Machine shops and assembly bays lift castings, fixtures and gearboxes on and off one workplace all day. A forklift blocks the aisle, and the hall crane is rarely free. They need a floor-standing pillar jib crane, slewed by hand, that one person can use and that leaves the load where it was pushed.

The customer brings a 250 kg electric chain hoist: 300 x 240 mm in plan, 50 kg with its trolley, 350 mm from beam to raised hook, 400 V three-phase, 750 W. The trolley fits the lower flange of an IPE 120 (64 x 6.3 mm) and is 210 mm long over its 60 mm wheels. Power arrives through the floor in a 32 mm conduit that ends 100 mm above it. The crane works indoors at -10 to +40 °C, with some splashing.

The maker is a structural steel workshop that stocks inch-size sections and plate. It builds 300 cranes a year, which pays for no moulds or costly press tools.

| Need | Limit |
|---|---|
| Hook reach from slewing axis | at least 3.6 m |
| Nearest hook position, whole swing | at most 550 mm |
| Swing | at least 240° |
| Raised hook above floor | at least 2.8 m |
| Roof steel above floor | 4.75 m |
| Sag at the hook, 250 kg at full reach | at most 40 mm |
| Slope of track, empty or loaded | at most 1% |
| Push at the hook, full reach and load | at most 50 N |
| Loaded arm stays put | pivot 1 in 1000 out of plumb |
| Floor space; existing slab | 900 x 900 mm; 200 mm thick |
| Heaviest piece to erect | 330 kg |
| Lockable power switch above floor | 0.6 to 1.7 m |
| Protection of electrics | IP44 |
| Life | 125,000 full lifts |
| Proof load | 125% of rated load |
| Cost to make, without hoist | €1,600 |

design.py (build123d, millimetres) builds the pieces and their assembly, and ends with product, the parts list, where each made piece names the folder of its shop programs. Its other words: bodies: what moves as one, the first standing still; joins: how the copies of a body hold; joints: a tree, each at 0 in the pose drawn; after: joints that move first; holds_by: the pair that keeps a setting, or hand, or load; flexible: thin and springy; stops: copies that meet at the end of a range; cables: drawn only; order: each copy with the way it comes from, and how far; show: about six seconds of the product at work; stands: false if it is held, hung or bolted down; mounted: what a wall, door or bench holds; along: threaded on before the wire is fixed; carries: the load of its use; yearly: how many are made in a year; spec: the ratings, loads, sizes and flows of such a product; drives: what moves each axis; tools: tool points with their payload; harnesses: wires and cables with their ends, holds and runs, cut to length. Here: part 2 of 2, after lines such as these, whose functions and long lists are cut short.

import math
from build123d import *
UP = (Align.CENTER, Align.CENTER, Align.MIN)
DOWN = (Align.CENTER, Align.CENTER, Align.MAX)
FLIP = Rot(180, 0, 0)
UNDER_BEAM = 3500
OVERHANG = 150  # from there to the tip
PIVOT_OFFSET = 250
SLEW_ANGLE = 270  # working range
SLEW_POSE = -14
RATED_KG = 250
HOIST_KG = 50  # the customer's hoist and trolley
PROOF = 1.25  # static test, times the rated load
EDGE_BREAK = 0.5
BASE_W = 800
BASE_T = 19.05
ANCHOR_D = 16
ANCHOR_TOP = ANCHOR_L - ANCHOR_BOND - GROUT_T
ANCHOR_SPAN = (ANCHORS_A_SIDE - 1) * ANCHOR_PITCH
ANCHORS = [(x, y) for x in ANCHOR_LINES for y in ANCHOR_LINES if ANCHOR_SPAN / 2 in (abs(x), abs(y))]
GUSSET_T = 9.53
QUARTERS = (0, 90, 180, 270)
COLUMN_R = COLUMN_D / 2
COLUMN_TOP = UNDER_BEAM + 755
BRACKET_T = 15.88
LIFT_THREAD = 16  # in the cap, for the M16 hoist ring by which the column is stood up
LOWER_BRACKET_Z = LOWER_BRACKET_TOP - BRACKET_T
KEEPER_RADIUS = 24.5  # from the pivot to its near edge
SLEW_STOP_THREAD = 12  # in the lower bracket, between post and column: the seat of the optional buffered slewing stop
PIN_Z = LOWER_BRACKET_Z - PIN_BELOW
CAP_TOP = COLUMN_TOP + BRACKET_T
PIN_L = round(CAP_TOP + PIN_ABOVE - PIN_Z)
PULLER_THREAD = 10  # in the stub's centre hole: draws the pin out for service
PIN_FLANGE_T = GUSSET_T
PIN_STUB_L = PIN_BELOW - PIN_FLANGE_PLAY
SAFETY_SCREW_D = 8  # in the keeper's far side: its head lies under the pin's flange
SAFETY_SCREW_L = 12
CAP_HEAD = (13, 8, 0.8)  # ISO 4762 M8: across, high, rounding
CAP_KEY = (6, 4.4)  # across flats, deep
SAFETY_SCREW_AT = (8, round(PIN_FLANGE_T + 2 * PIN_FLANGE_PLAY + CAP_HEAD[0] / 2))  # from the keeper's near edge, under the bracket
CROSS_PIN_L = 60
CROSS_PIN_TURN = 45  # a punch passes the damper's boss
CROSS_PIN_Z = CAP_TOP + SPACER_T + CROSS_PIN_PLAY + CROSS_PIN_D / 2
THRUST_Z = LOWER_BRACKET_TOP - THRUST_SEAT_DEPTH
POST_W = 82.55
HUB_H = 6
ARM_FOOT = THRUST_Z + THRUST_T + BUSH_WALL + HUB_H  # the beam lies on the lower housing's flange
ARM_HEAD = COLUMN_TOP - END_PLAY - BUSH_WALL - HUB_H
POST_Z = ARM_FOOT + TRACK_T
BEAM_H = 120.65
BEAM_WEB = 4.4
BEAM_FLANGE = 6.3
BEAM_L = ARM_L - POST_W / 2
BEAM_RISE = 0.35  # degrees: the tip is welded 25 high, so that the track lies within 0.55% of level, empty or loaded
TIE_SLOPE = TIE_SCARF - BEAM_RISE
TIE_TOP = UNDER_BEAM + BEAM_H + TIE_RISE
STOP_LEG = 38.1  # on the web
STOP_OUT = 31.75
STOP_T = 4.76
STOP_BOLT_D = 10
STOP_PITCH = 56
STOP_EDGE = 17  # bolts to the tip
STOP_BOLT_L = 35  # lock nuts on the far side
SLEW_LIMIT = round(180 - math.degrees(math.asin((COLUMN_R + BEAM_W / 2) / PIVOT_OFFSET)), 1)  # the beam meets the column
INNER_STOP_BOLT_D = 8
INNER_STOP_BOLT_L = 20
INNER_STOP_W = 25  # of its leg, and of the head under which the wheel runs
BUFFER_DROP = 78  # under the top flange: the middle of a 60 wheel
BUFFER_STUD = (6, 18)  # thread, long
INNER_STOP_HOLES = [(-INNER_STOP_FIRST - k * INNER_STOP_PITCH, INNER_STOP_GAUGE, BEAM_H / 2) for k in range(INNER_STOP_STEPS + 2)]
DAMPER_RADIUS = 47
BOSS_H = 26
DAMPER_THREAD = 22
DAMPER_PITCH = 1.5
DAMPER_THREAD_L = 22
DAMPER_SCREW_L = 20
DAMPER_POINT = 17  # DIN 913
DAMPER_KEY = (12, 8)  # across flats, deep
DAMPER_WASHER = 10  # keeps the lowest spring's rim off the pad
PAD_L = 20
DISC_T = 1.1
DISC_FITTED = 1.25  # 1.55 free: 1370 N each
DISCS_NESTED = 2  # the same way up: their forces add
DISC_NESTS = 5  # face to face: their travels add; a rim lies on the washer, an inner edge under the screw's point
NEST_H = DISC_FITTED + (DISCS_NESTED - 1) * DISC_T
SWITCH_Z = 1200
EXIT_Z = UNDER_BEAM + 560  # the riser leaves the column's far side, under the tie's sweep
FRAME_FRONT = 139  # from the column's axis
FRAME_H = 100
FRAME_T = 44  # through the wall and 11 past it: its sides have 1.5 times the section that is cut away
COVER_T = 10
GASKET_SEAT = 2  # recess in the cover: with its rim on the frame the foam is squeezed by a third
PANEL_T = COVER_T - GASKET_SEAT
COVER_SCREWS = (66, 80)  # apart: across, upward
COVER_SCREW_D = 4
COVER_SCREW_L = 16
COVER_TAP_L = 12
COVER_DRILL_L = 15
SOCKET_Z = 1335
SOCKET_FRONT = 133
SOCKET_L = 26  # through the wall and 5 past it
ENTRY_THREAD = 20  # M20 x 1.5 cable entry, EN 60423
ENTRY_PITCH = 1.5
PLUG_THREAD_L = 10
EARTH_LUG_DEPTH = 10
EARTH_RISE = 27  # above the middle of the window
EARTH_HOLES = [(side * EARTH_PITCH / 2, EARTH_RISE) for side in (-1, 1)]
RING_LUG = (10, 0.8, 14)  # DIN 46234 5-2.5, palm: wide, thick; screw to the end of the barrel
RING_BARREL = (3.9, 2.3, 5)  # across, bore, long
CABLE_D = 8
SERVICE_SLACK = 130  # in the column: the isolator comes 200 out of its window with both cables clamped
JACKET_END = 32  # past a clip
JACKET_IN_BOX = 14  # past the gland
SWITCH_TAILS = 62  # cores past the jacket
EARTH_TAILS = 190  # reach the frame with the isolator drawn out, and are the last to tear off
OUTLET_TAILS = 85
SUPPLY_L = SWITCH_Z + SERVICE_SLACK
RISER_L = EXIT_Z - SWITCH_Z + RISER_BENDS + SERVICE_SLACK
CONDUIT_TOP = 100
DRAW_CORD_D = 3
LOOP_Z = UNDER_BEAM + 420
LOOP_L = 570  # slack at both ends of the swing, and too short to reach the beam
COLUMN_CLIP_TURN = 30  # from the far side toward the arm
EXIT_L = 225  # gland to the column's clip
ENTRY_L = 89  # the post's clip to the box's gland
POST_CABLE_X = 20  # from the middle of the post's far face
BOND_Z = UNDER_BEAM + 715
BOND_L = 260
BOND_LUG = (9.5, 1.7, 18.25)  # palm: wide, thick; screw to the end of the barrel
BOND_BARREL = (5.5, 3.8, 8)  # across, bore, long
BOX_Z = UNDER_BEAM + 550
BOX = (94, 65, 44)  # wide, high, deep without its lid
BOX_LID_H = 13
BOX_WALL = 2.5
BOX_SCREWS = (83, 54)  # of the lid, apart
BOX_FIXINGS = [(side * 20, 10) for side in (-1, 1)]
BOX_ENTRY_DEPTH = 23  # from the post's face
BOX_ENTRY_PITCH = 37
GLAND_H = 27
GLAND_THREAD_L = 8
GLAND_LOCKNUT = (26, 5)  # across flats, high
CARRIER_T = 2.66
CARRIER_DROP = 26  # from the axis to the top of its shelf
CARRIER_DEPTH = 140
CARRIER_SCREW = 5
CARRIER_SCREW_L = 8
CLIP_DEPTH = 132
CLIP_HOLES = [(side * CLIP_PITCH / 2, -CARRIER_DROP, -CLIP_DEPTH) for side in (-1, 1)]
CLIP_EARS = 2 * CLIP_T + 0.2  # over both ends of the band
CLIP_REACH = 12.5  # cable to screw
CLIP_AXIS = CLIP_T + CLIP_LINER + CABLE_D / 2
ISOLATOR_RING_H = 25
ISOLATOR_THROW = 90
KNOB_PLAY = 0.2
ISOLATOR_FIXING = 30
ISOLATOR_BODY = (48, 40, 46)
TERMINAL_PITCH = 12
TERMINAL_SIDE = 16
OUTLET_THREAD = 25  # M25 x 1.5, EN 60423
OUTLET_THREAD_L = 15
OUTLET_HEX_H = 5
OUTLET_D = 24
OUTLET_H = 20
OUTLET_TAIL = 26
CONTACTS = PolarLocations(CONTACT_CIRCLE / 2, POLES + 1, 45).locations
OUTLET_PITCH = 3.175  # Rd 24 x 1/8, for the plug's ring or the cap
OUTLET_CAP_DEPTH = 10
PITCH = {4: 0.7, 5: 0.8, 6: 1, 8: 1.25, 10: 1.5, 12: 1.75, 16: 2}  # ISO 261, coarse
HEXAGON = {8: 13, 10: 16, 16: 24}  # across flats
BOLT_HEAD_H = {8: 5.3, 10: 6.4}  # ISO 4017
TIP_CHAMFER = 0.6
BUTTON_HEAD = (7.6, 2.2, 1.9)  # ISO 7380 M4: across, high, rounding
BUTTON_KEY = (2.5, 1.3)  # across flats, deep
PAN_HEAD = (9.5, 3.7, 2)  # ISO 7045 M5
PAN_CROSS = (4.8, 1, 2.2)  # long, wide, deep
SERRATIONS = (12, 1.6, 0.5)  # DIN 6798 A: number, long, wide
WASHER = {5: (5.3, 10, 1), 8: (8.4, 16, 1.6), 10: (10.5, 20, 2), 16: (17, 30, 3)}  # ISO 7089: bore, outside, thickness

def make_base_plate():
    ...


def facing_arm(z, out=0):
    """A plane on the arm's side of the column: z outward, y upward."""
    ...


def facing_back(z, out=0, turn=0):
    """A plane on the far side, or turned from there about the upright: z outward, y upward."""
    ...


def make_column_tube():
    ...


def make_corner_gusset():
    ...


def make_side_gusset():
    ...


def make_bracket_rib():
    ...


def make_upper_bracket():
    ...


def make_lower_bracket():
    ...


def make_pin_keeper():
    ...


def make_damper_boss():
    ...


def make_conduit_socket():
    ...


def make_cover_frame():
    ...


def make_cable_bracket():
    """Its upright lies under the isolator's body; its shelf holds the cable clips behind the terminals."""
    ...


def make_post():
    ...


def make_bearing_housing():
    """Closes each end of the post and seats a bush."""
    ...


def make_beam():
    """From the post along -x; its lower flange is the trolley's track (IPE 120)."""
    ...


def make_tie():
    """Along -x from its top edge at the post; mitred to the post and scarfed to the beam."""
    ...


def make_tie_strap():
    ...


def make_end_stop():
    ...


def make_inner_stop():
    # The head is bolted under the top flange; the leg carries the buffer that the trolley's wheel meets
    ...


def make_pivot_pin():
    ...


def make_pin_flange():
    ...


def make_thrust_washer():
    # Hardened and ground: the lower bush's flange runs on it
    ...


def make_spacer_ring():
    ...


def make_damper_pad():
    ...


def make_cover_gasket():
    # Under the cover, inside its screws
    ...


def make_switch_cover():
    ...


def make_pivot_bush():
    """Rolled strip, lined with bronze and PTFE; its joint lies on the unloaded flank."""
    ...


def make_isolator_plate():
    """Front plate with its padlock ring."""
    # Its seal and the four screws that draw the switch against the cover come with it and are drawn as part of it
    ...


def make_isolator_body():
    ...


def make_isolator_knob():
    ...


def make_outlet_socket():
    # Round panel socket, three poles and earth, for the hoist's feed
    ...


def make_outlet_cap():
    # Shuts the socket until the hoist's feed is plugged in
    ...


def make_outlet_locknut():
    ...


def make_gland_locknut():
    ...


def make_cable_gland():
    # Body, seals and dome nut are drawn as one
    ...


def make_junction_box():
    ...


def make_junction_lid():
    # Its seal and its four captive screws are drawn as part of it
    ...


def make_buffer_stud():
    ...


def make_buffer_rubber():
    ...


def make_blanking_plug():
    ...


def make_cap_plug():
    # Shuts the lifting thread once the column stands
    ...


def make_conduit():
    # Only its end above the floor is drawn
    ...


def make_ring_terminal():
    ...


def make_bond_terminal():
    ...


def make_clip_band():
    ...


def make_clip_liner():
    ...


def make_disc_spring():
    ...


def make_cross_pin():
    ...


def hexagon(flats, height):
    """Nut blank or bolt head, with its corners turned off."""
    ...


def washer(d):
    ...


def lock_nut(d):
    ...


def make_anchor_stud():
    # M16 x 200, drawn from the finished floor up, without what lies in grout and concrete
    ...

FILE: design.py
def make_anchor_nut():
    # Self-locking, as the pull on each anchor comes and goes with the slewing arm
    return lock_nut(ANCHOR_D)


def make_anchor_washer():
    return washer(ANCHOR_D)


def hexagon_bolt(d, length):
    with BuildPart() as bolt:
        Cylinder(d / 2, length, align=DOWN)
        chamfer(bolt.edges().group_by(Axis.Z)[0], TIP_CHAMFER)
        add(hexagon(HEXAGON[d], BOLT_HEAD_H[d]))
    return bolt.part


def make_stop_bolt():
    return hexagon_bolt(STOP_BOLT_D, STOP_BOLT_L)


def make_inner_stop_bolt():
    return hexagon_bolt(INNER_STOP_BOLT_D, INNER_STOP_BOLT_L)


def make_inner_stop_washer():
    return washer(INNER_STOP_BOLT_D)


def make_stop_nut():
    return lock_nut(STOP_BOLT_D)


def make_stop_washer():
    return washer(STOP_BOLT_D)


def make_damper_washer():
    return washer(DAMPER_WASHER)


def make_damper_screw():
    key, deep = DAMPER_KEY
    with BuildPart() as screw:
        Cylinder(DAMPER_THREAD / 2, DAMPER_SCREW_L, align=DOWN)
        chamfer(screw.edges().group_by(Axis.Z)[0], (DAMPER_THREAD - DAMPER_POINT) / 2)
        with BuildSketch():
            RegularPolygon(key / 2, 6, major_radius=False)
        extrude(amount=-deep, mode=Mode.SUBTRACT)
    return screw.part


def screw_blank(d, length, head):
    across, high, rounding = head
    with BuildPart() as blank:
        Cylinder(across / 2, high, align=UP)
        fillet(blank.edges().group_by(Axis.Z)[-1], rounding)
        Cylinder(d / 2, length, align=DOWN)
        chamfer(blank.edges().group_by(Axis.Z)[0], EDGE_BREAK)
    return blank.part


def socket_screw(d, length, head, socket):
    key, deep = socket
    with BuildPart() as screw:
        add(screw_blank(d, length, head))
        with BuildSketch(screw.faces().sort_by(Axis.Z)[-1]):
            RegularPolygon(key / 2, 6, major_radius=False)
        extrude(amount=-deep, mode=Mode.SUBTRACT)
    return screw.part


def make_cover_screw():
    return socket_screw(COVER_SCREW_D, COVER_SCREW_L, BUTTON_HEAD, BUTTON_KEY)


def make_safety_screw():
    return socket_screw(SAFETY_SCREW_D, SAFETY_SCREW_L, CAP_HEAD, CAP_KEY)


def make_bracket_screw():
    long, wide, deep = PAN_CROSS
    with BuildPart() as screw:
        add(screw_blank(CARRIER_SCREW, CARRIER_SCREW_L, PAN_HEAD))
        with BuildSketch(screw.faces().sort_by(Axis.Z)[-1]):
            Rectangle(long, wide)
            Rectangle(wide, long)
        extrude(amount=-deep, mode=Mode.SUBTRACT)
    return screw.part


def make_bracket_washer():
    return washer(CARRIER_SCREW)


def make_earth_screw():
    return make_bracket_screw()


def make_earth_lock_washer():
    (teeth, long, wide), (_, outside, thickness) = SERRATIONS, WASHER[CARRIER_SCREW]
    with BuildPart() as ring:
        add(washer(CARRIER_SCREW))
        with PolarLocations(outside / 2, teeth):
            Box(long, wide, thickness, align=UP, mode=Mode.SUBTRACT)
    return ring.part


# ---- Places

PIVOT = Pos(-PIVOT_OFFSET, 0, 0)
DAMPER = PIVOT * Pos(DAMPER_RADIUS, 0, 0)
ARM = PIVOT * Rot(0, 0, SLEW_POSE)
HOUSINGS = [ARM * Pos(0, 0, ARM_FOOT) * Rot(0, 180, 0), ARM * Pos(0, 0, ARM_HEAD)]
CROSS_PIN = PIVOT * Rot(0, 0, CROSS_PIN_TURN) * facing_back(CROSS_PIN_Z, CROSS_PIN_L / 2).location * Rot(0, 0, 180)  # slot upward
KEEPER = PIVOT * Pos(KEEPER_RADIUS, -BRACKET_T / 2, LOWER_BRACKET_Z) * Rot(-90, 0, 0)
BEAM = ARM * Pos(-POST_W / 2, 0, UNDER_BEAM + BEAM_H / 2) * Rot(0, BEAM_RISE, 0)
TIE = ARM * Pos(-POST_W / 2, 0, TIE_TOP) * Rot(0, -TIE_SLOPE, 0)
STOPS = [BEAM * Pos(STOP_LEG - BEAM_L, 0, 0) * Rot(turn, 0, 180) * Pos(0, BEAM_WEB / 2, 0) for turn in (0, 180)]
STOP_FACES = [[BEAM * Pos(STOP_EDGE - BEAM_L, 0, s * STOP_PITCH / 2) * Rot(turn, 0, 0) * Pos(0, 0, BEAM_WEB / 2 + STOP_T)
               for s in (-1, 1)] for turn in (90, -90)]  # under the heads, under the nuts
ON_BASE = Pos(COLUMN_R, GUSSET_T / 2, BASE_T) * Rot(90, 0, 0)
SPRINGS_Z = ARM_HEAD + PAD_L + WASHER[DAMPER_WASHER][2]
DISCS = [DAMPER * Pos(0, 0, SPRINGS_Z + nest * NEST_H + k * DISC_T + nest % 2 * DISC_FITTED) * Rot(180 * nest, 0, 0)
         for nest in range(DISC_NESTS) for k in range(DISCS_NESTED)]
SWITCH_FRAME = facing_arm(SWITCH_Z, FRAME_FRONT).location
COVER_FACE = SWITCH_FRAME * Pos(0, 0, COVER_T)
COVER_BACK = SWITCH_FRAME * Pos(0, 0, GASKET_SEAT)
SOCKETS = [facing_arm(SOCKET_Z, SOCKET_FRONT).location, facing_back(EXIT_Z, SOCKET_FRONT).location]  # spare entry, riser's exit
INNER_STOP_SEATS = [BEAM * Pos(at) for at in INNER_STOP_HOLES[-2:]]
INNER_STOP = INNER_STOP_SEATS[0] * Pos(0, BRACKET_T / 2, -BEAM_FLANGE) * Rot(90, 0, 0)
BUFFER_SEAT = Pos(-INNER_STOP_W / 2, -BUFFER_DROP, BRACKET_T / 2) * Rot(0, -90, 0)  # on the inner stop
BOX_SEAT = facing_back(BOX_Z, POST_W / 2).location
POST_SEATS = [facing_back(LOOP_Z, POST_W / 2).location * Pos(CLIP_REACH - POST_CABLE_X, 0),  # the loop's clip
              facing_back(BOND_Z, POST_W / 2, -90).location,  # bonding strap
              *[BOX_SEAT * Pos(at) for at in BOX_FIXINGS]]
JUNCTION = ARM * BOX_SEAT
BOX_ENTRIES = [Pos(x - POST_CABLE_X, -BOX[1] / 2, BOX_ENTRY_DEPTH) * Rot(90, 0, 90) for x in (0, BOX_ENTRY_PITCH)]  # gland, socket
GLANDS = [SOCKETS[1], JUNCTION * BOX_ENTRIES[0]]
OUTLET = JUNCTION * BOX_ENTRIES[1]
CLIP_SEATS = [COVER_BACK * Pos(CLIP_HOLES[0]) * Rot(-90, 0, 0),  # supply
              COVER_BACK * Pos(CLIP_HOLES[1]) * Rot(-90, 0, 180),  # riser's foot
              facing_back(LOOP_Z, COLUMN_R, COLUMN_CLIP_TURN).location * Rot(0, 0, 180),  # loop, on the column
              ARM * POST_SEATS[0]]  # loop, on the post
CLIPS = [seat * Pos(-CLIP_REACH, 0, 0) for seat in CLIP_SEATS]
BRACKET_WASHERS = [*[seat * Pos(0, 0, CLIP_EARS) for seat in CLIP_SEATS], *[ARM * seat * Pos(0, 0, BOX_WALL) for seat in POST_SEATS[2:]]]
EARTH_RINGS = [SWITCH_FRAME * Pos(x, y, -EARTH_LUG_DEPTH) * Rot(0, 0, turn) for (x, y), turn in zip(EARTH_HOLES, (180, 0))]
BOND_RINGS = [seat * Rot(0, 0, -90) for seat in (facing_arm(BOND_Z, COLUMN_R).location, ARM * POST_SEATS[1])]
EARTH_WASHERS = [*[ring * Pos(0, 0, RING_LUG[1]) for ring in EARTH_RINGS], *[ring * Pos(0, 0, BOND_LUG[1]) for ring in BOND_RINGS]]


if __name__ == "__main__":
    corner_gusset, side_gusset, conduit_socket = make_corner_gusset(), make_side_gusset(), make_conduit_socket()
    anchor_stud, anchor_washer, anchor_nut = make_anchor_stud(), make_anchor_washer(), make_anchor_nut()
    end_stop, stop_bolt, stop_washer, stop_nut = make_end_stop(), make_stop_bolt(), make_stop_washer(), make_stop_nut()
    housing, bush, disc_spring = make_bearing_housing(), make_pivot_bush(), make_disc_spring()
    inner_stop_bolt, inner_stop_washer = make_inner_stop_bolt(), make_inner_stop_washer()
    cover_screw, gland, bond_terminal = make_cover_screw(), make_cable_gland(), make_bond_terminal()
    clip_band, clip_liner, bracket_washer, bracket_screw = make_clip_band(), make_clip_liner(), make_bracket_washer(), make_bracket_screw()
    ring_terminal, lock_washer, earth_screw = make_ring_terminal(), make_earth_lock_washer(), make_earth_screw()
    assembly = Compound(children=[
        Pos(0, 0, 0) * make_base_plate(),  # Base plate-1
        Pos(0, 0, BASE_T) * make_column_tube(),  # Column tube-1
        *[Rot(0, 0, turn + 45) * ON_BASE * corner_gusset for turn in QUARTERS],  # Corner gusset
        *[Rot(0, 0, turn) * ON_BASE * side_gusset for turn in QUARTERS],  # Side gusset
        Pos(0, 0, COLUMN_TOP) * make_upper_bracket(),  # Upper bracket-1
        Pos(0, 0, LOWER_BRACKET_Z) * make_lower_bracket(),  # Lower bracket-1
        Pos(-COLUMN_R, GUSSET_T / 2, LOWER_BRACKET_Z) * Rot(90, 0, 180) * make_bracket_rib(),  # Bracket rib-1
        KEEPER * make_pin_keeper(),  # Pin keeper-1
        DAMPER * Pos(0, 0, CAP_TOP) * make_damper_boss(),  # Damper boss-1
        *[place * conduit_socket for place in SOCKETS],  # Conduit socket
        SWITCH_FRAME * make_cover_frame(),  # Cover frame-1
        *[Pos(x, y, 0) * anchor_stud for x, y in ANCHORS],  # Anchor stud
        *[Pos(x, y, BASE_T) * anchor_washer for x, y in ANCHORS],  # Anchor washer
        *[Pos(x, y, BASE_T + WASHER[ANCHOR_D][2]) * anchor_nut for x, y in ANCHORS],  # Anchor nut
        ARM * Pos(0, 0, POST_Z) * make_post(),  # Post-1
        *[place * housing for place in HOUSINGS],  # Bearing housing
        BEAM * make_beam(),  # Beam-1
        TIE * make_tie(),  # Tie-1
        TIE * make_tie_strap(),  # Tie strap-1
        *[place * end_stop for place in STOPS],  # End stop
        *[place * stop_washer for side in STOP_FACES for place in side],  # Stop washer
        *[place * Pos(0, 0, WASHER[STOP_BOLT_D][2]) * stop_bolt for place in STOP_FACES[0]],  # Stop bolt
        *[place * Pos(0, 0, WASHER[STOP_BOLT_D][2]) * stop_nut for place in STOP_FACES[1]],  # Stop nut
        INNER_STOP * make_inner_stop(),  # Inner stop-1
        *[place * inner_stop_washer for place in INNER_STOP_SEATS],  # Inner stop washer
        *[place * Pos(0, 0, WASHER[INNER_STOP_BOLT_D][2]) * inner_stop_bolt for place in INNER_STOP_SEATS],  # Inner stop bolt
        INNER_STOP * BUFFER_SEAT * FLIP * make_buffer_stud(),  # Buffer stud-1
        INNER_STOP * BUFFER_SEAT * FLIP * make_buffer_rubber(),  # Buffer rubber-1
        *[place * Pos(0, 0, HUB_H) * bush for place in HOUSINGS],  # Pivot bush
        PIVOT * Pos(0, 0, PIN_Z) * make_pivot_pin(),  # Pivot pin-1
        PIVOT * Pos(0, 0, PIN_Z + PIN_STUB_L - PIN_FLANGE_T) * make_pin_flange(),  # Pin flange-1
        KEEPER * Pos(*SAFETY_SCREW_AT, BRACKET_T) * make_safety_screw(),  # Safety screw-1
        PIVOT * Pos(0, 0, THRUST_Z) * make_thrust_washer(),  # Thrust washer-1
        PIVOT * Pos(0, 0, CAP_TOP) * make_spacer_ring(),  # Spacer ring-1
        CROSS_PIN * make_cross_pin(),  # Cross pin-1
        DAMPER * Pos(0, 0, ARM_HEAD) * make_damper_pad(),  # Damper pad-1
        DAMPER * Pos(0, 0, ARM_HEAD + PAD_L) * make_damper_washer(),  # Damper washer-1
        *[place * disc_spring for place in DISCS],  # Disc spring
        DAMPER * Pos(0, 0, SPRINGS_Z + DISC_NESTS * NEST_H + DAMPER_SCREW_L) * make_damper_screw(),  # Damper screw-1
        SWITCH_FRAME * make_cover_gasket(),  # Cover gasket-1
        SWITCH_FRAME * make_switch_cover(),  # Switch cover-1
        *[COVER_FACE * hole * cover_screw for hole in GridLocations(*COVER_SCREWS, 2, 2)],  # Cover screw
        COVER_BACK * make_cable_bracket(),  # Cable bracket-1
        COVER_BACK * make_isolator_body(),  # Isolator body-1
        COVER_FACE * make_isolator_plate(),  # Isolator plate-1
        COVER_FACE * Pos(0, 0, ISOLATOR_RING_H + KNOB_PLAY) * make_isolator_knob(),  # Isolator knob-1
        JUNCTION * make_junction_box(),  # Junction box-1
        JUNCTION * Pos(0, 0, BOX[2] + BOX_LID_H) * FLIP * make_junction_lid(),  # Junction lid-1
        *[place * gland for place in GLANDS],  # Cable gland
        GLANDS[1] * Pos(0, 0, -BOX_WALL) * make_gland_locknut(),  # Gland locknut-1
        OUTLET * make_outlet_socket(),  # Outlet socket-1
        OUTLET * Pos(0, 0, OUTLET_H) * make_outlet_cap(),  # Outlet cap-1
        OUTLET * Pos(0, 0, -BOX_WALL) * make_outlet_locknut(),  # Outlet locknut-1
        SOCKETS[0] * make_blanking_plug(),  # Blanking plug-1
        Pos(0, 0, CAP_TOP) * make_cap_plug(),  # Cap plug-1
        *[place * clip_band for place in CLIPS],  # Clip band
        *[place * clip_liner for place in CLIPS],  # Clip liner
        *[place * bracket_washer for place in BRACKET_WASHERS],  # Bracket washer
        *[place * Pos(0, 0, WASHER[CARRIER_SCREW][2]) * bracket_screw for place in BRACKET_WASHERS],  # Bracket screw
        Pos(0, 0, 0) * make_conduit(),  # Conduit-1
        *[place * ring_terminal for place in EARTH_RINGS],  # Ring terminal
        *[place * bond_terminal for place in BOND_RINGS],  # Bond terminal
        *[place * lock_washer for place in EARTH_WASHERS],  # Earth lock washer
        *[place * Pos(0, 0, WASHER[CARRIER_SCREW][2]) * earth_screw for place in EARTH_WASHERS],  # Earth screw
    ])


# ---- Product

def copies(name, last, first=1):
    return [f"{name}-{k}" for k in range(first, last + 1)]


def point(place, x=0, y=0, z=0):
    return [round(v, 3) for v in (place * Pos(x, y, z)).position]


def way(place, x=0, y=0, z=0):
    return [round(v, 6) for v in (place * Pos(x, y, z)).position - place.position]


def put(names, direction, travel):
    return {"put": [names] if isinstance(names, str) else names, "from": direction, "travel": travel}


def put_clip(k):
    """Sprung over its cable, then screwed down."""
    outward = way(CLIPS[k - 1], z=1)
    return [put(names, outward, 30) for names in ([f"Clip band-{k}", f"Clip liner-{k}"], f"Bracket washer-{k}", f"Bracket screw-{k}")]


def put_earth(terminal, k):
    return [put(name, way(EARTH_WASHERS[k - 1], z=1), 30) for name in (terminal, f"Earth lock washer-{k}", f"Earth screw-{k}")]


def made(folder, material, finish, **more):
    return {"folder": folder, "material": material, "finish": finish, **more}


def thread(male, d, pitch, start, end, x=0, y=0):
    return {"male": male, "d": d, "pitch": pitch, "from": [x, y, start], "to": [x, y, end]}


def corners(across, upward):
    return [(x * across / 2, y * upward / 2) for x in (-1, 1) for y in (-1, 1)]


S235, S355, YELLOW, ZINC = "mild steel S235", "structural steel S355", "#f6bf00 paint", "zinc steel"
C45, STAINLESS, FOAM, LAMINATE = "steel C45", "stainless steel 420", "foam", "phenolic laminate"
ISOLATOR = "rotary main switch 25 A 400 V, 3-pole, 0-1, padlockable, plate 67 x 67, IP65"
CLIP = "P-clip 8 mm, band 12 wide, rubber-lined steel, M5"
JUNCTION_BOX = "junction box 94 x 65 x 57, polycarbonate, IP66, with lid"
BUMP_STOP = "rubber foot with stud 25 x 20, M6 x 18, 26 kg"
ABOVE, BELOW = [0, 0, 1], [0, 0, -1]
SWITCH_OUT, SWITCH_IN = way(SWITCH_FRAME, z=1), way(SWITCH_FRAME, z=-1)
ARM_OUT, ARM_NEAR, ARM_FAR = way(ARM, x=-1), way(ARM, y=-1), way(ARM, y=1)
HINGE = point(PIVOT, z=(ARM_FOOT + ARM_HEAD) / 2)  # midway between the two bushes
HOOK = point(BEAM, OVERHANG - BEAM_L, 0, -BEAM_H / 2)
HOOK_NEWTONS, PROOF_NEWTONS = (round((share * RATED_KG + HOIST_KG) * 9.81) for share in (1, PROOF))
STOP_NEWTONS = 2000  # on each stop, when the trolley is pushed into it
SLEW_RANGE = [round(side * SLEW_LIMIT - SLEW_POSE, 1) for side in (-1, 1)]
OUTLET_BACK = OUTLET * Pos(0, 0, -OUTLET_TAIL)
GLAND_GRIPS = [point(gland, z=GLAND_H / 2) for gland in GLANDS]
CLIP_GRIPS = [point(clip, z=CLIP_AXIS) for clip in CLIPS]
DRAW_CORD = [[-CABLE_D, 0, 0], [-CABLE_D, 0, CONDUIT_TOP], point(COVER_BACK, 0, -CARRIER_DROP - CARRIER_T, JACKET_END - CLIP_DEPTH)]
CORES = [("L1", "brown"), ("L2", "black"), ("L3", "grey")]
SWITCHED = [("T1", "brown"), ("T2", "black"), ("T3", "grey")]
EARTH = ("PE", "green-yellow")
HOIST_AMPS = 2


def cable(start, end, phases):
    return {"kind": "4x1.5 cable 600 V", "d": CABLE_D, "from": start, "to": end,
            "cores": [[net, str(k), str(k), colour, HOIST_AMPS * (k < 4)] for k, (net, colour) in enumerate([*phases, EARTH], 1)]}


def tails(start, end, phases, earth):
    """The cores from a jacket's end to their terminals."""
    return [*[[net, f"{start}.{k}", f"{end}.{k}", f"1.5 mm2 600 V {colour}", HOIST_AMPS] for k, (net, colour) in enumerate(phases, 1)],
            [EARTH[0], f"{start}.4", earth, f"1.5 mm2 600 V {EARTH[1]}"]]


def clip_hold(k, along):
    return {"by": f"Clip liner-{k}", "at": CLIP_GRIPS[k - 1], "along": along, "after": f"Bracket screw-{k}"}


def jacket_end(k):
    return {"by": "strip", "at": [round(at + JACKET_END * out, 3) for at, out in zip(CLIP_GRIPS[k - 1], SWITCH_OUT)], "along": SWITCH_OUT}


def terminals(side):
    return {"on": "Isolator body-1", "by": "ferrule", "at": point(COVER_BACK, side * TERMINAL_SIDE, 0, -ISOLATOR_BODY[2]),
            "out": SWITCH_IN, "row": ABOVE, "pitch": TERMINAL_PITCH}


def earth_way(side):
    """Up behind the terminals, and forward over the isolator beside the earth lug."""
    return [point(COVER_BACK, side * ISOLATOR_BODY[0] / 2, y, z) for y, z in ((FRAME_H / 2, -2 * FRAME_T), (EARTH_RISE, -FRAME_T))]


def lug_end(on, drawn, ring, palm, barrel):
    return {"on": on, "drawn": drawn, "by": f"ring M{CARRIER_SCREW}", "at": point(ring, palm[2], 0, barrel[0] / 2), "out": way(ring, x=1), "row": way(ring, z=1)}


def earth_ring(k):
    """Crimped on when the cable has been drawn in."""
    return {**lug_end("Cover frame-1", f"Ring terminal-{k}", EARTH_RINGS[k - 1], RING_LUG, RING_BARREL), "fitted_in_place": True}


product = {
    "name": "Pillar jib crane 250 kg",
    "yearly": 300,
    "pieces": {
        "Base plate": made("base_plate", S235, YELLOW),
        "Column tube": made("column_tube", S355, YELLOW),
        "Corner gusset": made("corner_gusset", S235, YELLOW),
        "Side gusset": made("side_gusset", S235, YELLOW),
        "Upper bracket": made("upper_bracket", S355, YELLOW, threads=[thread(False, LIFT_THREAD, PITCH[LIFT_THREAD], BRACKET_T, 0)]),
        "Lower bracket": made("lower_bracket", S355, YELLOW),
        "Bracket rib": made("bracket_rib", S235, YELLOW),
        "Pin keeper": made("pin_keeper", S355, YELLOW),
        "Damper boss": made("damper_boss", S235, YELLOW, threads=[thread(False, DAMPER_THREAD, DAMPER_PITCH, BOSS_H, BOSS_H - DAMPER_THREAD_L)]),
        "Conduit socket": made("conduit_socket", S235, YELLOW, threads=[thread(False, ENTRY_THREAD, ENTRY_PITCH, 0, -SOCKET_L)]),
        "Cover frame": made("cover_frame", S235, YELLOW),
        "Cable bracket": made("cable_bracket", S235, ZINC),
        "Post": made("post", S355, YELLOW),
        "Bearing housing": made("bearing_housing", S355, YELLOW),
        "Beam": made("beam", S355, YELLOW),
        "Tie": made("tie", S355, YELLOW),
        "Tie strap": made("tie_strap", S235, YELLOW),
        "End stop": made("end_stop", S235, "#b3a048 zinc"),
        "Inner stop": made("inner_stop", S355, "#b3a048 zinc"),
        "Pivot pin": made("pivot_pin", C45, "chrome"),
        "Pin flange": made("pin_flange", S235, "#4a4640 paint"),
        "Thrust washer": made("thrust_washer", STAINLESS, "stainless steel"),
        "Spacer ring": made("spacer_ring", S235, ZINC),
        "Damper pad": made("damper_pad", LAMINATE, "#6b4423 plastic"),
        "Cover gasket": made("cover_gasket", FOAM, "black rubber"),  # closed-cell EPDM
        "Switch cover": made("switch_cover", LAMINATE, "black plastic"),
        "Anchor stud": {"bought": "bonded anchor stud M16, grade 8.8", "material": "steel", "finish": ZINC,
                        "threads": [thread(True, ANCHOR_D, PITCH[ANCHOR_D], 0, ANCHOR_TOP)]},
        "Anchor washer": {"bought": "ISO7089 M16"},
        "Anchor nut": {"bought": "ISO7040 M16"},
        "Stop bolt": {"bought": f"ISO4017 M10x{STOP_BOLT_L}"},
        "Stop washer": {"bought": "ISO7089 M10"},
        "Stop nut": {"bought": "ISO7040 M10"},
        "Inner stop bolt": {"bought": f"ISO4017 M{INNER_STOP_BOLT_D}x{INNER_STOP_BOLT_L}"},
        "Inner stop washer": {"bought": f"ISO7089 M{INNER_STOP_BOLT_D}"},
        "Buffer stud": {"bought": BUMP_STOP, "material": ZINC, "finish": ZINC, "grams": 9.86,
                        "threads": [thread(True, BUFFER_STUD[0], PITCH[BUFFER_STUD[0]], 0, BUFFER_STUD[1])]},
        "Buffer rubber": {"bought": BUMP_STOP, "material": "rubber", "finish": "black rubber", "grams": 9},
        "Pivot bush": {"bought": "flanged composite bush 40 x 44 x 26, flange 53", "material": "mild steel strip with sintered bronze and PTFE lining",
                       "finish": "tin-plated steel", "grams": 61.74},
        "Safety screw": {"bought": f"ISO4762 M{SAFETY_SCREW_D}x{SAFETY_SCREW_L}"},
        "Cross pin": {"bought": "slotted spring pin ISO 8752 10 x 60, heavy duty, 70.16 kN", "material": "spring steel", "finish": "zinc flake", "grams": 22},
        "Disc spring": {"bought": "disc spring DIN 2093 A, 20 x 10.2 x 1.1, drawn as set, 1.25 high", "material": "spring steel 51CrV4", "finish": "phosphated, dark grey", "grams": 2.01},
        "Damper washer": {"bought": f"ISO7089 M{DAMPER_WASHER}"},
        "Damper screw": {"bought": "hexagon socket set screw DIN 913 M22 x 1.5 x 20, flat point, with locking patch", "material": "steel", "finish": ZINC,
                         "threads": [thread(True, DAMPER_THREAD, DAMPER_PITCH, 0, -DAMPER_SCREW_L)]},
        "Cover screw": {"bought": f"ISO7380 M{COVER_SCREW_D}x{COVER_SCREW_L}"},
        "Isolator body": {"bought": ISOLATOR, "material": "pa6", "finish": "dark grey plastic", "grams": 120,
                          "threads": [thread(False, COVER_SCREW_D, PITCH[COVER_SCREW_D], 0, -COVER_TAP_L, x, y) for x, y in corners(ISOLATOR_FIXING, ISOLATOR_FIXING)]},
        "Isolator plate": {"bought": ISOLATOR, "material": "pa6", "finish": "#ffe014 plastic", "grams": 40,
                           "threads": [thread(True, COVER_SCREW_D, PITCH[COVER_SCREW_D], -PANEL_T, -COVER_SCREW_L, x, y) for x, y in corners(ISOLATOR_FIXING, ISOLATOR_FIXING)]},
        "Isolator knob": {"bought": ISOLATOR, "material": "pa6", "finish": "#b5161b plastic", "grams": 25},
        "Outlet socket": {"bought": "round panel socket 3+PE, 400 V 16 A, M25 x 1.5, screw terminals, IP67", "material": "pa6", "finish": "black plastic", "grams": 30,
                          "threads": [thread(True, OUTLET_THREAD, ENTRY_PITCH, 0, -OUTLET_THREAD_L), thread(True, OUTLET_D, OUTLET_PITCH, OUTLET_HEX_H, OUTLET_H)]},
        "Outlet cap": {"bought": "screw cap Rd 24 for a round panel socket, IP67", "material": "pa6", "finish": "black plastic", "grams": 5,
                       "threads": [thread(False, OUTLET_D, OUTLET_PITCH, 0, -OUTLET_CAP_DEPTH)]},
        "Outlet locknut": {"bought": "locknut M25 x 1.5, nylon", "material": "pa6", "finish": "black plastic",
                           "threads": [thread(False, OUTLET_THREAD, ENTRY_PITCH, 0, -OUTLET_HEX_H)]},
        "Junction box": {"bought": JUNCTION_BOX, "material": "PC", "finish": "light grey plastic", "grams": 65,
                         "threads": [thread(False, COVER_SCREW_D, PITCH[COVER_SCREW_D], BOX[2], BOX[2] - COVER_DRILL_L, x, y) for x, y in corners(*BOX_SCREWS)]},
        "Junction lid": {"bought": JUNCTION_BOX, "material": "PC", "finish": "light grey plastic", "grams": 35,
                         "threads": [thread(True, COVER_SCREW_D, PITCH[COVER_SCREW_D], BOX_LID_H, BOX_LID_H + COVER_TAP_L, x, y) for x, y in corners(*BOX_SCREWS)]},
        "Cable gland": {"bought": "cable gland M20 x 1.5, cable 7 to 13 mm, nylon, IP68", "material": "pa6", "finish": "light grey plastic", "grams": 12.8,
                        "threads": [thread(True, ENTRY_THREAD, ENTRY_PITCH, 0, -GLAND_THREAD_L)]},
        "Gland locknut": {"bought": "locknut M20 x 1.5, nylon", "material": "pa6", "finish": "light grey plastic", "grams": 2,
                          "threads": [thread(False, ENTRY_THREAD, ENTRY_PITCH, 0, -GLAND_LOCKNUT[1])]},
        "Blanking plug": {"bought": "blanking plug M20 x 1.5, nylon, IP68", "material": "pa6", "finish": "#f6bf00 plastic", "grams": 5,
                          "threads": [thread(True, ENTRY_THREAD, ENTRY_PITCH, 0, -PLUG_THREAD_L)]},
        "Cap plug": {"bought": "threaded sealing plug M16, slotted, polyethylene", "material": "HDPE", "finish": "#f6bf00 plastic", "grams": 3,
                     "threads": [thread(True, LIFT_THREAD, PITCH[LIFT_THREAD], 0, -PLUG_THREAD_L)]},
        "Conduit": {"bought": "rigid PVC conduit 32, EN 61386-21", "material": "PVC", "finish": "grey plastic"},
        "Ring terminal": {"bought": "crimp ring terminal DIN 46234 5-2.5, M5, 1.5-2.5 mm2", "material": "copper, tinned", "finish": "tin", "grams": 0.9},
        "Bond terminal": {"bought": "bare ring terminal 6 mm2, M5", "material": "copper, tinned", "finish": "tin", "grams": 2.2},
        "Clip band": {"bought": CLIP, "material": ZINC, "finish": ZINC, "grams": 4.9},
        "Clip liner": {"bought": CLIP, "material": "rubber", "finish": "black rubber", "grams": 0.9, "flexible": True},
        "Earth lock washer": {"bought": "serrated lock washer DIN 6798 A 5.3", "material": "spring steel", "finish": ZINC},
        "Earth screw": {"bought": f"ISO7045 M{CARRIER_SCREW}x{CARRIER_SCREW_L}"},
        "Bracket washer": {"bought": "ISO7089 M5"},
        "Bracket screw": {"bought": f"ISO7045 M{CARRIER_SCREW}x{CARRIER_SCREW_L}"},
    },
    "bodies": {
        "column": ["Base plate-1", "Column tube-1"],
        "arm": ["Post-1", *copies("Bearing housing", 2), "Beam-1", "Tie-1", "Tie strap-1", *copies("Pivot bush", 2),
                *copies("End stop", 2), *copies("Stop bolt", 2), *copies("Stop washer", 4), *copies("Stop nut", 2),
                "Inner stop-1", *copies("Inner stop bolt", 2), *copies("Inner stop washer", 2), "Buffer stud-1", "Buffer rubber-1",
                "Junction box-1", "Junction lid-1", "Cable gland-2", "Gland locknut-1", "Outlet socket-1", "Outlet locknut-1", "Outlet cap-1",
                "Clip band-4", "Clip liner-4", *copies("Bracket washer", 6, 4), *copies("Bracket screw", 6, 4),
                "Bond terminal-2", "Earth lock washer-4", "Earth screw-4"],
        "knob": ["Isolator knob-1"],
    },

    # Welds are MAG fillets: leg 6 at the column's foot, gussets and brackets, 5 round the tie at the post, 4 at housings, beam, strap and keeper,
    # 3 at the tie's scarf and the small pieces.
    # Frame and sockets carry the column's bending: each is welded through the wall, with a TIG root and a covering fillet of 6; the frame's root is checked by mirror.
    # The damper boss's seam stops short of the pin's ring. No bead is drawn
    # The tie pulls the upper bush, and the beam pushes the lower one, against the fixed pin;
    # the brackets hand this couple to the column, and the gussets to the anchors. The arm's weight stands on the thrust washer.
    "joins": [
        ["Column tube-1", "Base plate-1", "weld"],
        *[[plate, other, "weld"] for plate in copies("Corner gusset", 4) + copies("Side gusset", 4) for other in ("Base plate-1", "Column tube-1")],
        *[[piece, "Column tube-1", "weld"] for piece in ("Upper bracket-1", "Lower bracket-1", "Bracket rib-1", "Cover frame-1", *copies("Conduit socket", 2))],
        ["Bracket rib-1", "Lower bracket-1", "weld"],
        ["Pin keeper-1", "Lower bracket-1", "weld"],
        ["Damper boss-1", "Upper bracket-1", "weld"],
        *[[piece, "Post-1", "weld"] for piece in (*copies("Bearing housing", 2), "Beam-1", "Tie-1", "Tie strap-1")],
        ["Beam-1", "Bearing housing-1", "weld"],
        ["Tie-1", "Beam-1", "weld"],
        ["Tie strap-1", "Tie-1", "weld"],
        ["Pin flange-1", "Pivot pin-1", "weld"],
        *[[f"Pivot bush-{k}", f"Bearing housing-{k}", "press"] for k in (1, 2)],  # sold oversize, and drawn as fitted
        ["Cross pin-1", "Pivot pin-1", "press"],  # it grips by its own spring and is drawn as fitted
        ["Cover gasket-1", "Switch cover-1", "glue"],  # it sticks by its own adhesive backing
    ],
    "joints": [
        {"name": "slew", "type": "hinge", "on": "column", "moves": "arm", "at": HINGE, "axis": ABOVE, "range": SLEW_RANGE,
         "holds_by": ["Damper pad-1", "Bearing housing-2"]},
        {"name": "isolator", "type": "hinge", "on": "column", "moves": "knob", "at": point(SWITCH_FRAME), "axis": SWITCH_IN, "range": [0, ISOLATOR_THROW],
         "holds_by": ["Isolator knob-1", "Isolator body-1"]},
    ],
    # 270 degrees are used; beyond them the beam comes up against the column. The buffered slewing stop is an option, made to suit the site: it bolts to the lower bracket, and is not fitted.
    "stops": [{"joint": "slew", "at": end, "between": ["Beam-1", "Column tube-1"]} for end in SLEW_RANGE],
    "drives": [],  # the arm is pushed round by its load; hoist and trolley are the customer's
    "tools": [{"on": "Beam-1", "at": HOOK, "payload_kg": RATED_KG + HOIST_KG}],
    "carries": [{"on": ["Beam-1"], "newtons": HOOK_NEWTONS}],
    "stands": False,
    # The concrete holds studs and conduit, and the nuts draw the base onto its bed of packers and grout, which is flush with the floor and isn't drawn
    "mounted": ["Base plate-1", "Conduit-1", *copies("Anchor stud", len(ANCHORS))],
    # Supply: 400 V three-phase and earth from the building, fused there at 10 A, through the foundation's conduit; a clip behind the isolator takes its pull.
    # Isolator: breaks all three phases; the supply cable (4 x 1.5) reaches L1 to L3.
    # Outlet for the hoist (750 W, 2 A), on the arm: fed from T1 to T3 by the riser (4 x 1.5), up the column, out through a gland and over the pivot.
    # Earth: each cable's core has its own screw on the lug of the isolator's frame, which is welded into the column; the bonding strap earths the arm.
    # A spare draw cord comes in with the supply and stays tied to the cable bracket, for renewing it with the crane standing
    "cables": [{"d": DRAW_CORD_D, "finish": "blue nylon cord", "through": [["column", at, ABOVE] for at in DRAW_CORD]}],
    "harnesses": [
        {"name": "Supply", "after": "Cable gland-1",
         "ends": {"mains": {"by": "open", "at": [0, 0, 0], "out": ABOVE},  # it runs on unbroken to the building's fuses
                  "jacket": jacket_end(1), "line": terminals(-1), "earth": earth_ring(1)},
         "holds": {"clip": clip_hold(1, SWITCH_OUT)},
         "runs": [["mains", SUPPLY_L, [0, 0, CONDUIT_TOP], [COLUMN_R / 2, COLUMN_R / 2, SWITCH_Z - SERVICE_SLACK], "clip", JACKET_END, "jacket"],
                  ["jacket", SWITCH_TAILS, "line"],
                  ["jacket", EARTH_TAILS, *earth_way(-1), "earth"]],
         "cables": [cable("mains", "jacket", CORES)],
         "wires": tails("jacket", "line", CORES, "earth.1")},
        {"name": "Riser", "after": "Cable gland-1",
         "ends": {"foot": jacket_end(2), "load": terminals(1), "earth": earth_ring(2),
                  "head": {"by": "strip", "at": point(GLANDS[1], z=-JACKET_IN_BOX), "along": ABOVE, "body": "arm"},
                  "outlet": {"on": "Outlet socket-1", "by": "ferrule", "at": point(OUTLET_BACK), "out": ABOVE,
                             "pins": {str(k): point(OUTLET_BACK * contact) for k, contact in enumerate(CONTACTS, 1)}}},
         "holds": {"clip": clip_hold(2, SWITCH_IN),
                   "column gland": {"by": "Cable gland-1", "at": GLAND_GRIPS[0], "along": way(GLANDS[0], z=1)},
                   "column clip": clip_hold(3, BELOW),
                   "post clip": clip_hold(4, ABOVE),
                   "box gland": {"by": "Cable gland-2", "at": GLAND_GRIPS[1], "along": ABOVE}},
         "runs": [["foot", JACKET_END, "clip", RISER_L, [COLUMN_R / 2, -COLUMN_R / 2, SWITCH_Z + SERVICE_SLACK], [0, 0, EXIT_Z - SERVICE_SLACK], "column gland", EXIT_L, "column clip"],
                  {"via": ["column clip", LOOP_L, [-PIVOT_OFFSET / 2 - COLUMN_R / 4, COLUMN_R, LOOP_Z - 0.4 * LOOP_L], "post clip"], "cover": "yellow spiral"},
                  ["post clip", ENTRY_L, "box gland", GLAND_H / 2 + JACKET_IN_BOX, "head"],
                  ["foot", SWITCH_TAILS, "load"],
                  ["foot", EARTH_TAILS, *earth_way(1), "earth"],
                  ["head", OUTLET_TAILS, point(JUNCTION, 0, BOX[1] / 3, BOX_ENTRY_DEPTH), "outlet"]],
         "cables": [cable("foot", "head", SWITCHED)],
         "wires": tails("foot", "load", SWITCHED, "earth.1") + tails("head", "outlet", SWITCHED, "outlet.4")},
        {"name": "Bonding strap", "after": "Bond terminal-2",
         "ends": {name: lug_end(on, f"Bond terminal-{k}", BOND_RINGS[k - 1], BOND_LUG, BOND_BARREL) for k, name, on in ((1, "column", "Column tube-1"), (2, "arm", "Post-1"))},
         "runs": [["column", BOND_L, [-(PIVOT_OFFSET + COLUMN_R - POST_W / 2) / 2, 0, BOND_Z - BOND_L / 2], "arm"]],
         "wires": [[EARTH[0], "column.1", "arm.1", f"6 mm2 flex {EARTH[1]}"]]},
    ],
    "order": [
        {"put": ["Conduit-1", *copies("Anchor stud", len(ANCHORS))]},
        {"group": "column", "steps": [  # welded, bored in line and coated
            {"put": ["Column tube-1"]},
            put("Base plate-1", BELOW, 50),
            *[put(f"{name}-{k}", way(Rot(0, 0, first + turn), x=1), BASE_W)
              for name, first in (("Corner gusset", 45), ("Side gusset", 0)) for k, turn in enumerate(QUARTERS, 1)],
            put("Lower bracket-1", SWITCH_OUT, 120),
            put("Bracket rib-1", SWITCH_OUT, 220),
            put("Pin keeper-1", SWITCH_OUT, 150),
            put("Upper bracket-1", ABOVE, 50),
            put("Damper boss-1", ABOVE, 30),
            put("Conduit socket-1", SWITCH_OUT, 30),
            put("Conduit socket-2", way(SOCKETS[1], z=1), 30),
            put("Cover frame-1", SWITCH_OUT, 50)]},
        # While the column still lies, the conduit's draw cord is rodded through the base's hole and out of the isolator's window.
        put("@column", ABOVE, CONDUIT_TOP + 50),  # on a hoist ring in its cap; packed plumb within 1 in 1000, so that the arm doesn't drift
        put(copies("Anchor washer", len(ANCHORS)), ABOVE, 50),
        put(copies("Anchor nut", len(ANCHORS)), ABOVE, 50),
        put("Cap plug-1", ABOVE, 30),
        put("Blanking plug-1", SWITCH_OUT, 30),
        *put_earth("Bond terminal-1", 3),  # on bare steel, then painted over
        {"group": "arm", "steps": [
            {"put": ["Post-1"]},
            put("Bearing housing-1", BELOW, 40),  # both are welded all round on the bare post
            put("Bearing housing-2", ABOVE, 40),
            put("Beam-1", ARM_OUT, 50),  # in a jig that holds its tip high
            put("Tie-1", ARM_NEAR, 100),
            put("Tie strap-1", ARM_NEAR, 100),  # over the tie's seam, which is ground flush under it
            put("Pivot bush-1", BELOW, 40),  # once the weldment is faced, bored in line and coated
            put("Pivot bush-2", ABOVE, 40),
            put("Junction box-1", ARM_FAR, 30),
            put(copies("Bracket washer", 6, 5), ARM_FAR, 60),
            put(copies("Bracket screw", 6, 5), ARM_FAR, 60),  # with sealant under the heads
            *[{"put": [nut], "path": [[0, 0, 10], way(ARM, y=60)]} for nut in ("Outlet locknut-1", "Gland locknut-1")],
            put("Outlet socket-1", BELOW, 40),
            put("Cable gland-2", BELOW, 30),
            put("Outlet cap-1", BELOW, 20),
            put("Inner stop-1", ARM_FAR, 50),
            put(["Buffer stud-1", "Buffer rubber-1"], way(BEAM, x=-1), 30),
            put(copies("Inner stop washer", 2), way(BEAM, z=1), 30),
            put(copies("Inner stop bolt", 2), way(BEAM, z=1), 40),  # with thread locker
            put("End stop-1", ARM_NEAR, 50),
            put("End stop-2", ARM_FAR, 50),
            put(copies("Stop washer", 2), ARM_NEAR, 50),
            put(copies("Stop bolt", 2), ARM_NEAR, 80),
            put(copies("Stop washer", 4, 3), ARM_FAR, 50),
            put(copies("Stop nut", 2), ARM_FAR, 50)]},
        {"put": ["Thrust washer-1"], "path": [[0, 0, 20], [-150, 0, 0]]},
        put("@arm", ARM_OUT, 200),  # slung round the tie, above its centre of mass
        {"group": "pin", "steps": [{"put": ["Pivot pin-1"]}, put("Pin flange-1", BELOW, 40)]},
        put("@pin", BELOW, PIN_L + 50),  # the brackets' bare bores are waxed against rust
        put("Safety screw-1", way(KEEPER, z=1), 80),  # with thread locker; it carries the pin from here on
        put("Spacer ring-1", ABOVE, 60),
        put("Cross pin-1", way(CROSS_PIN, z=1), 80),
        put("Damper pad-1", ABOVE, 80),
        put("Damper washer-1", ABOVE, 50),
        *[put(disc, ABOVE, 50) for disc in copies("Disc spring", len(DISCS))],
        put("Damper screw-1", ABOVE, 50),  # set one turn past its first touch
        *put_earth("Bond terminal-2", 4),
        # The riser is fed in at this gland and drops by its own weight. It is hooked out of the window, and the supply is drawn out by its cord.
        put("Cable gland-1", way(GLANDS[0], z=1), 30),
        *put_clip(3),
        *put_clip(4),
        put("Junction lid-1", ARM_FAR, 30),
        {"group": "isolator", "steps": [  # clipped to both cables and connected in front of the window
            {"put": ["Switch cover-1"]},
            put("Cover gasket-1", SWITCH_IN, 20),
            put("Cable bracket-1", SWITCH_IN, 20),
            put("Isolator body-1", SWITCH_IN, 30),
            put(["Isolator plate-1", "Isolator knob-1"], SWITCH_OUT, 50),
            *put_clip(1),
            *put_clip(2)]},
        *put_earth("Ring terminal-1", 1),
        *put_earth("Ring terminal-2", 2),
        put("@isolator", SWITCH_OUT, CARRIER_DEPTH + 20),  # the cables' slack goes back into the column
        put(copies("Cover screw", 4), SWITCH_OUT, 60),
    ],
    "show": [
        {"move": {"isolator": ISOLATOR_THROW}, "seconds": 0.6},
        {"move": {"slew": SLEW_ANGLE / 2 - SLEW_POSE}, "seconds": 1.8},
        {"move": {"slew": -SLEW_ANGLE / 2 - SLEW_POSE}, "seconds": 2.8},
        {"move": {"slew": 0}, "seconds": 1.4},
        {"move": {"isolator": 0}, "seconds": 0.4},
    ],
    "spec": {
        "grams": 370000,
        "size": [None, None, round(PIN_Z + PIN_L)],
        "volts": 400,
        "watts": 750,  # passed on to the customer's hoist: the crane itself draws nothing
        "ip": 44,
        "loads": [*[{"on": "Beam-1", "newtons": newtons, "way": BELOW, "at": HOOK} for newtons in (HOOK_NEWTONS, PROOF_NEWTONS)],
                  *[{"on": stop, "newtons": STOP_NEWTONS, "way": ARM_OUT, "at": point(place, y=STOP_OUT / 2)} for stop, place in zip(copies("End stop", 2), STOPS)],
                  {"on": "Inner stop-1", "newtons": STOP_NEWTONS, "way": way(ARM, x=1), "at": point(INNER_STOP * BUFFER_SEAT)}],
        "work": [{"drive": "slew", "by": "arm", "out": "slew", "travel": SLEW_ANGLE}],
        "mates": [["Conduit socket-1", f"M{ENTRY_THREAD}x{ENTRY_PITCH}"], ["Base plate-1", f"holes {ANCHOR_SPAN}"], ["Beam-1", "IPE 120 trolley flange"],
                  ["Upper bracket-1", f"M{LIFT_THREAD}"], ["Pivot pin-1", f"M{PULLER_THREAD}"], ["Lower bracket-1", f"M{SLEW_STOP_THREAD}"]],
    },
}
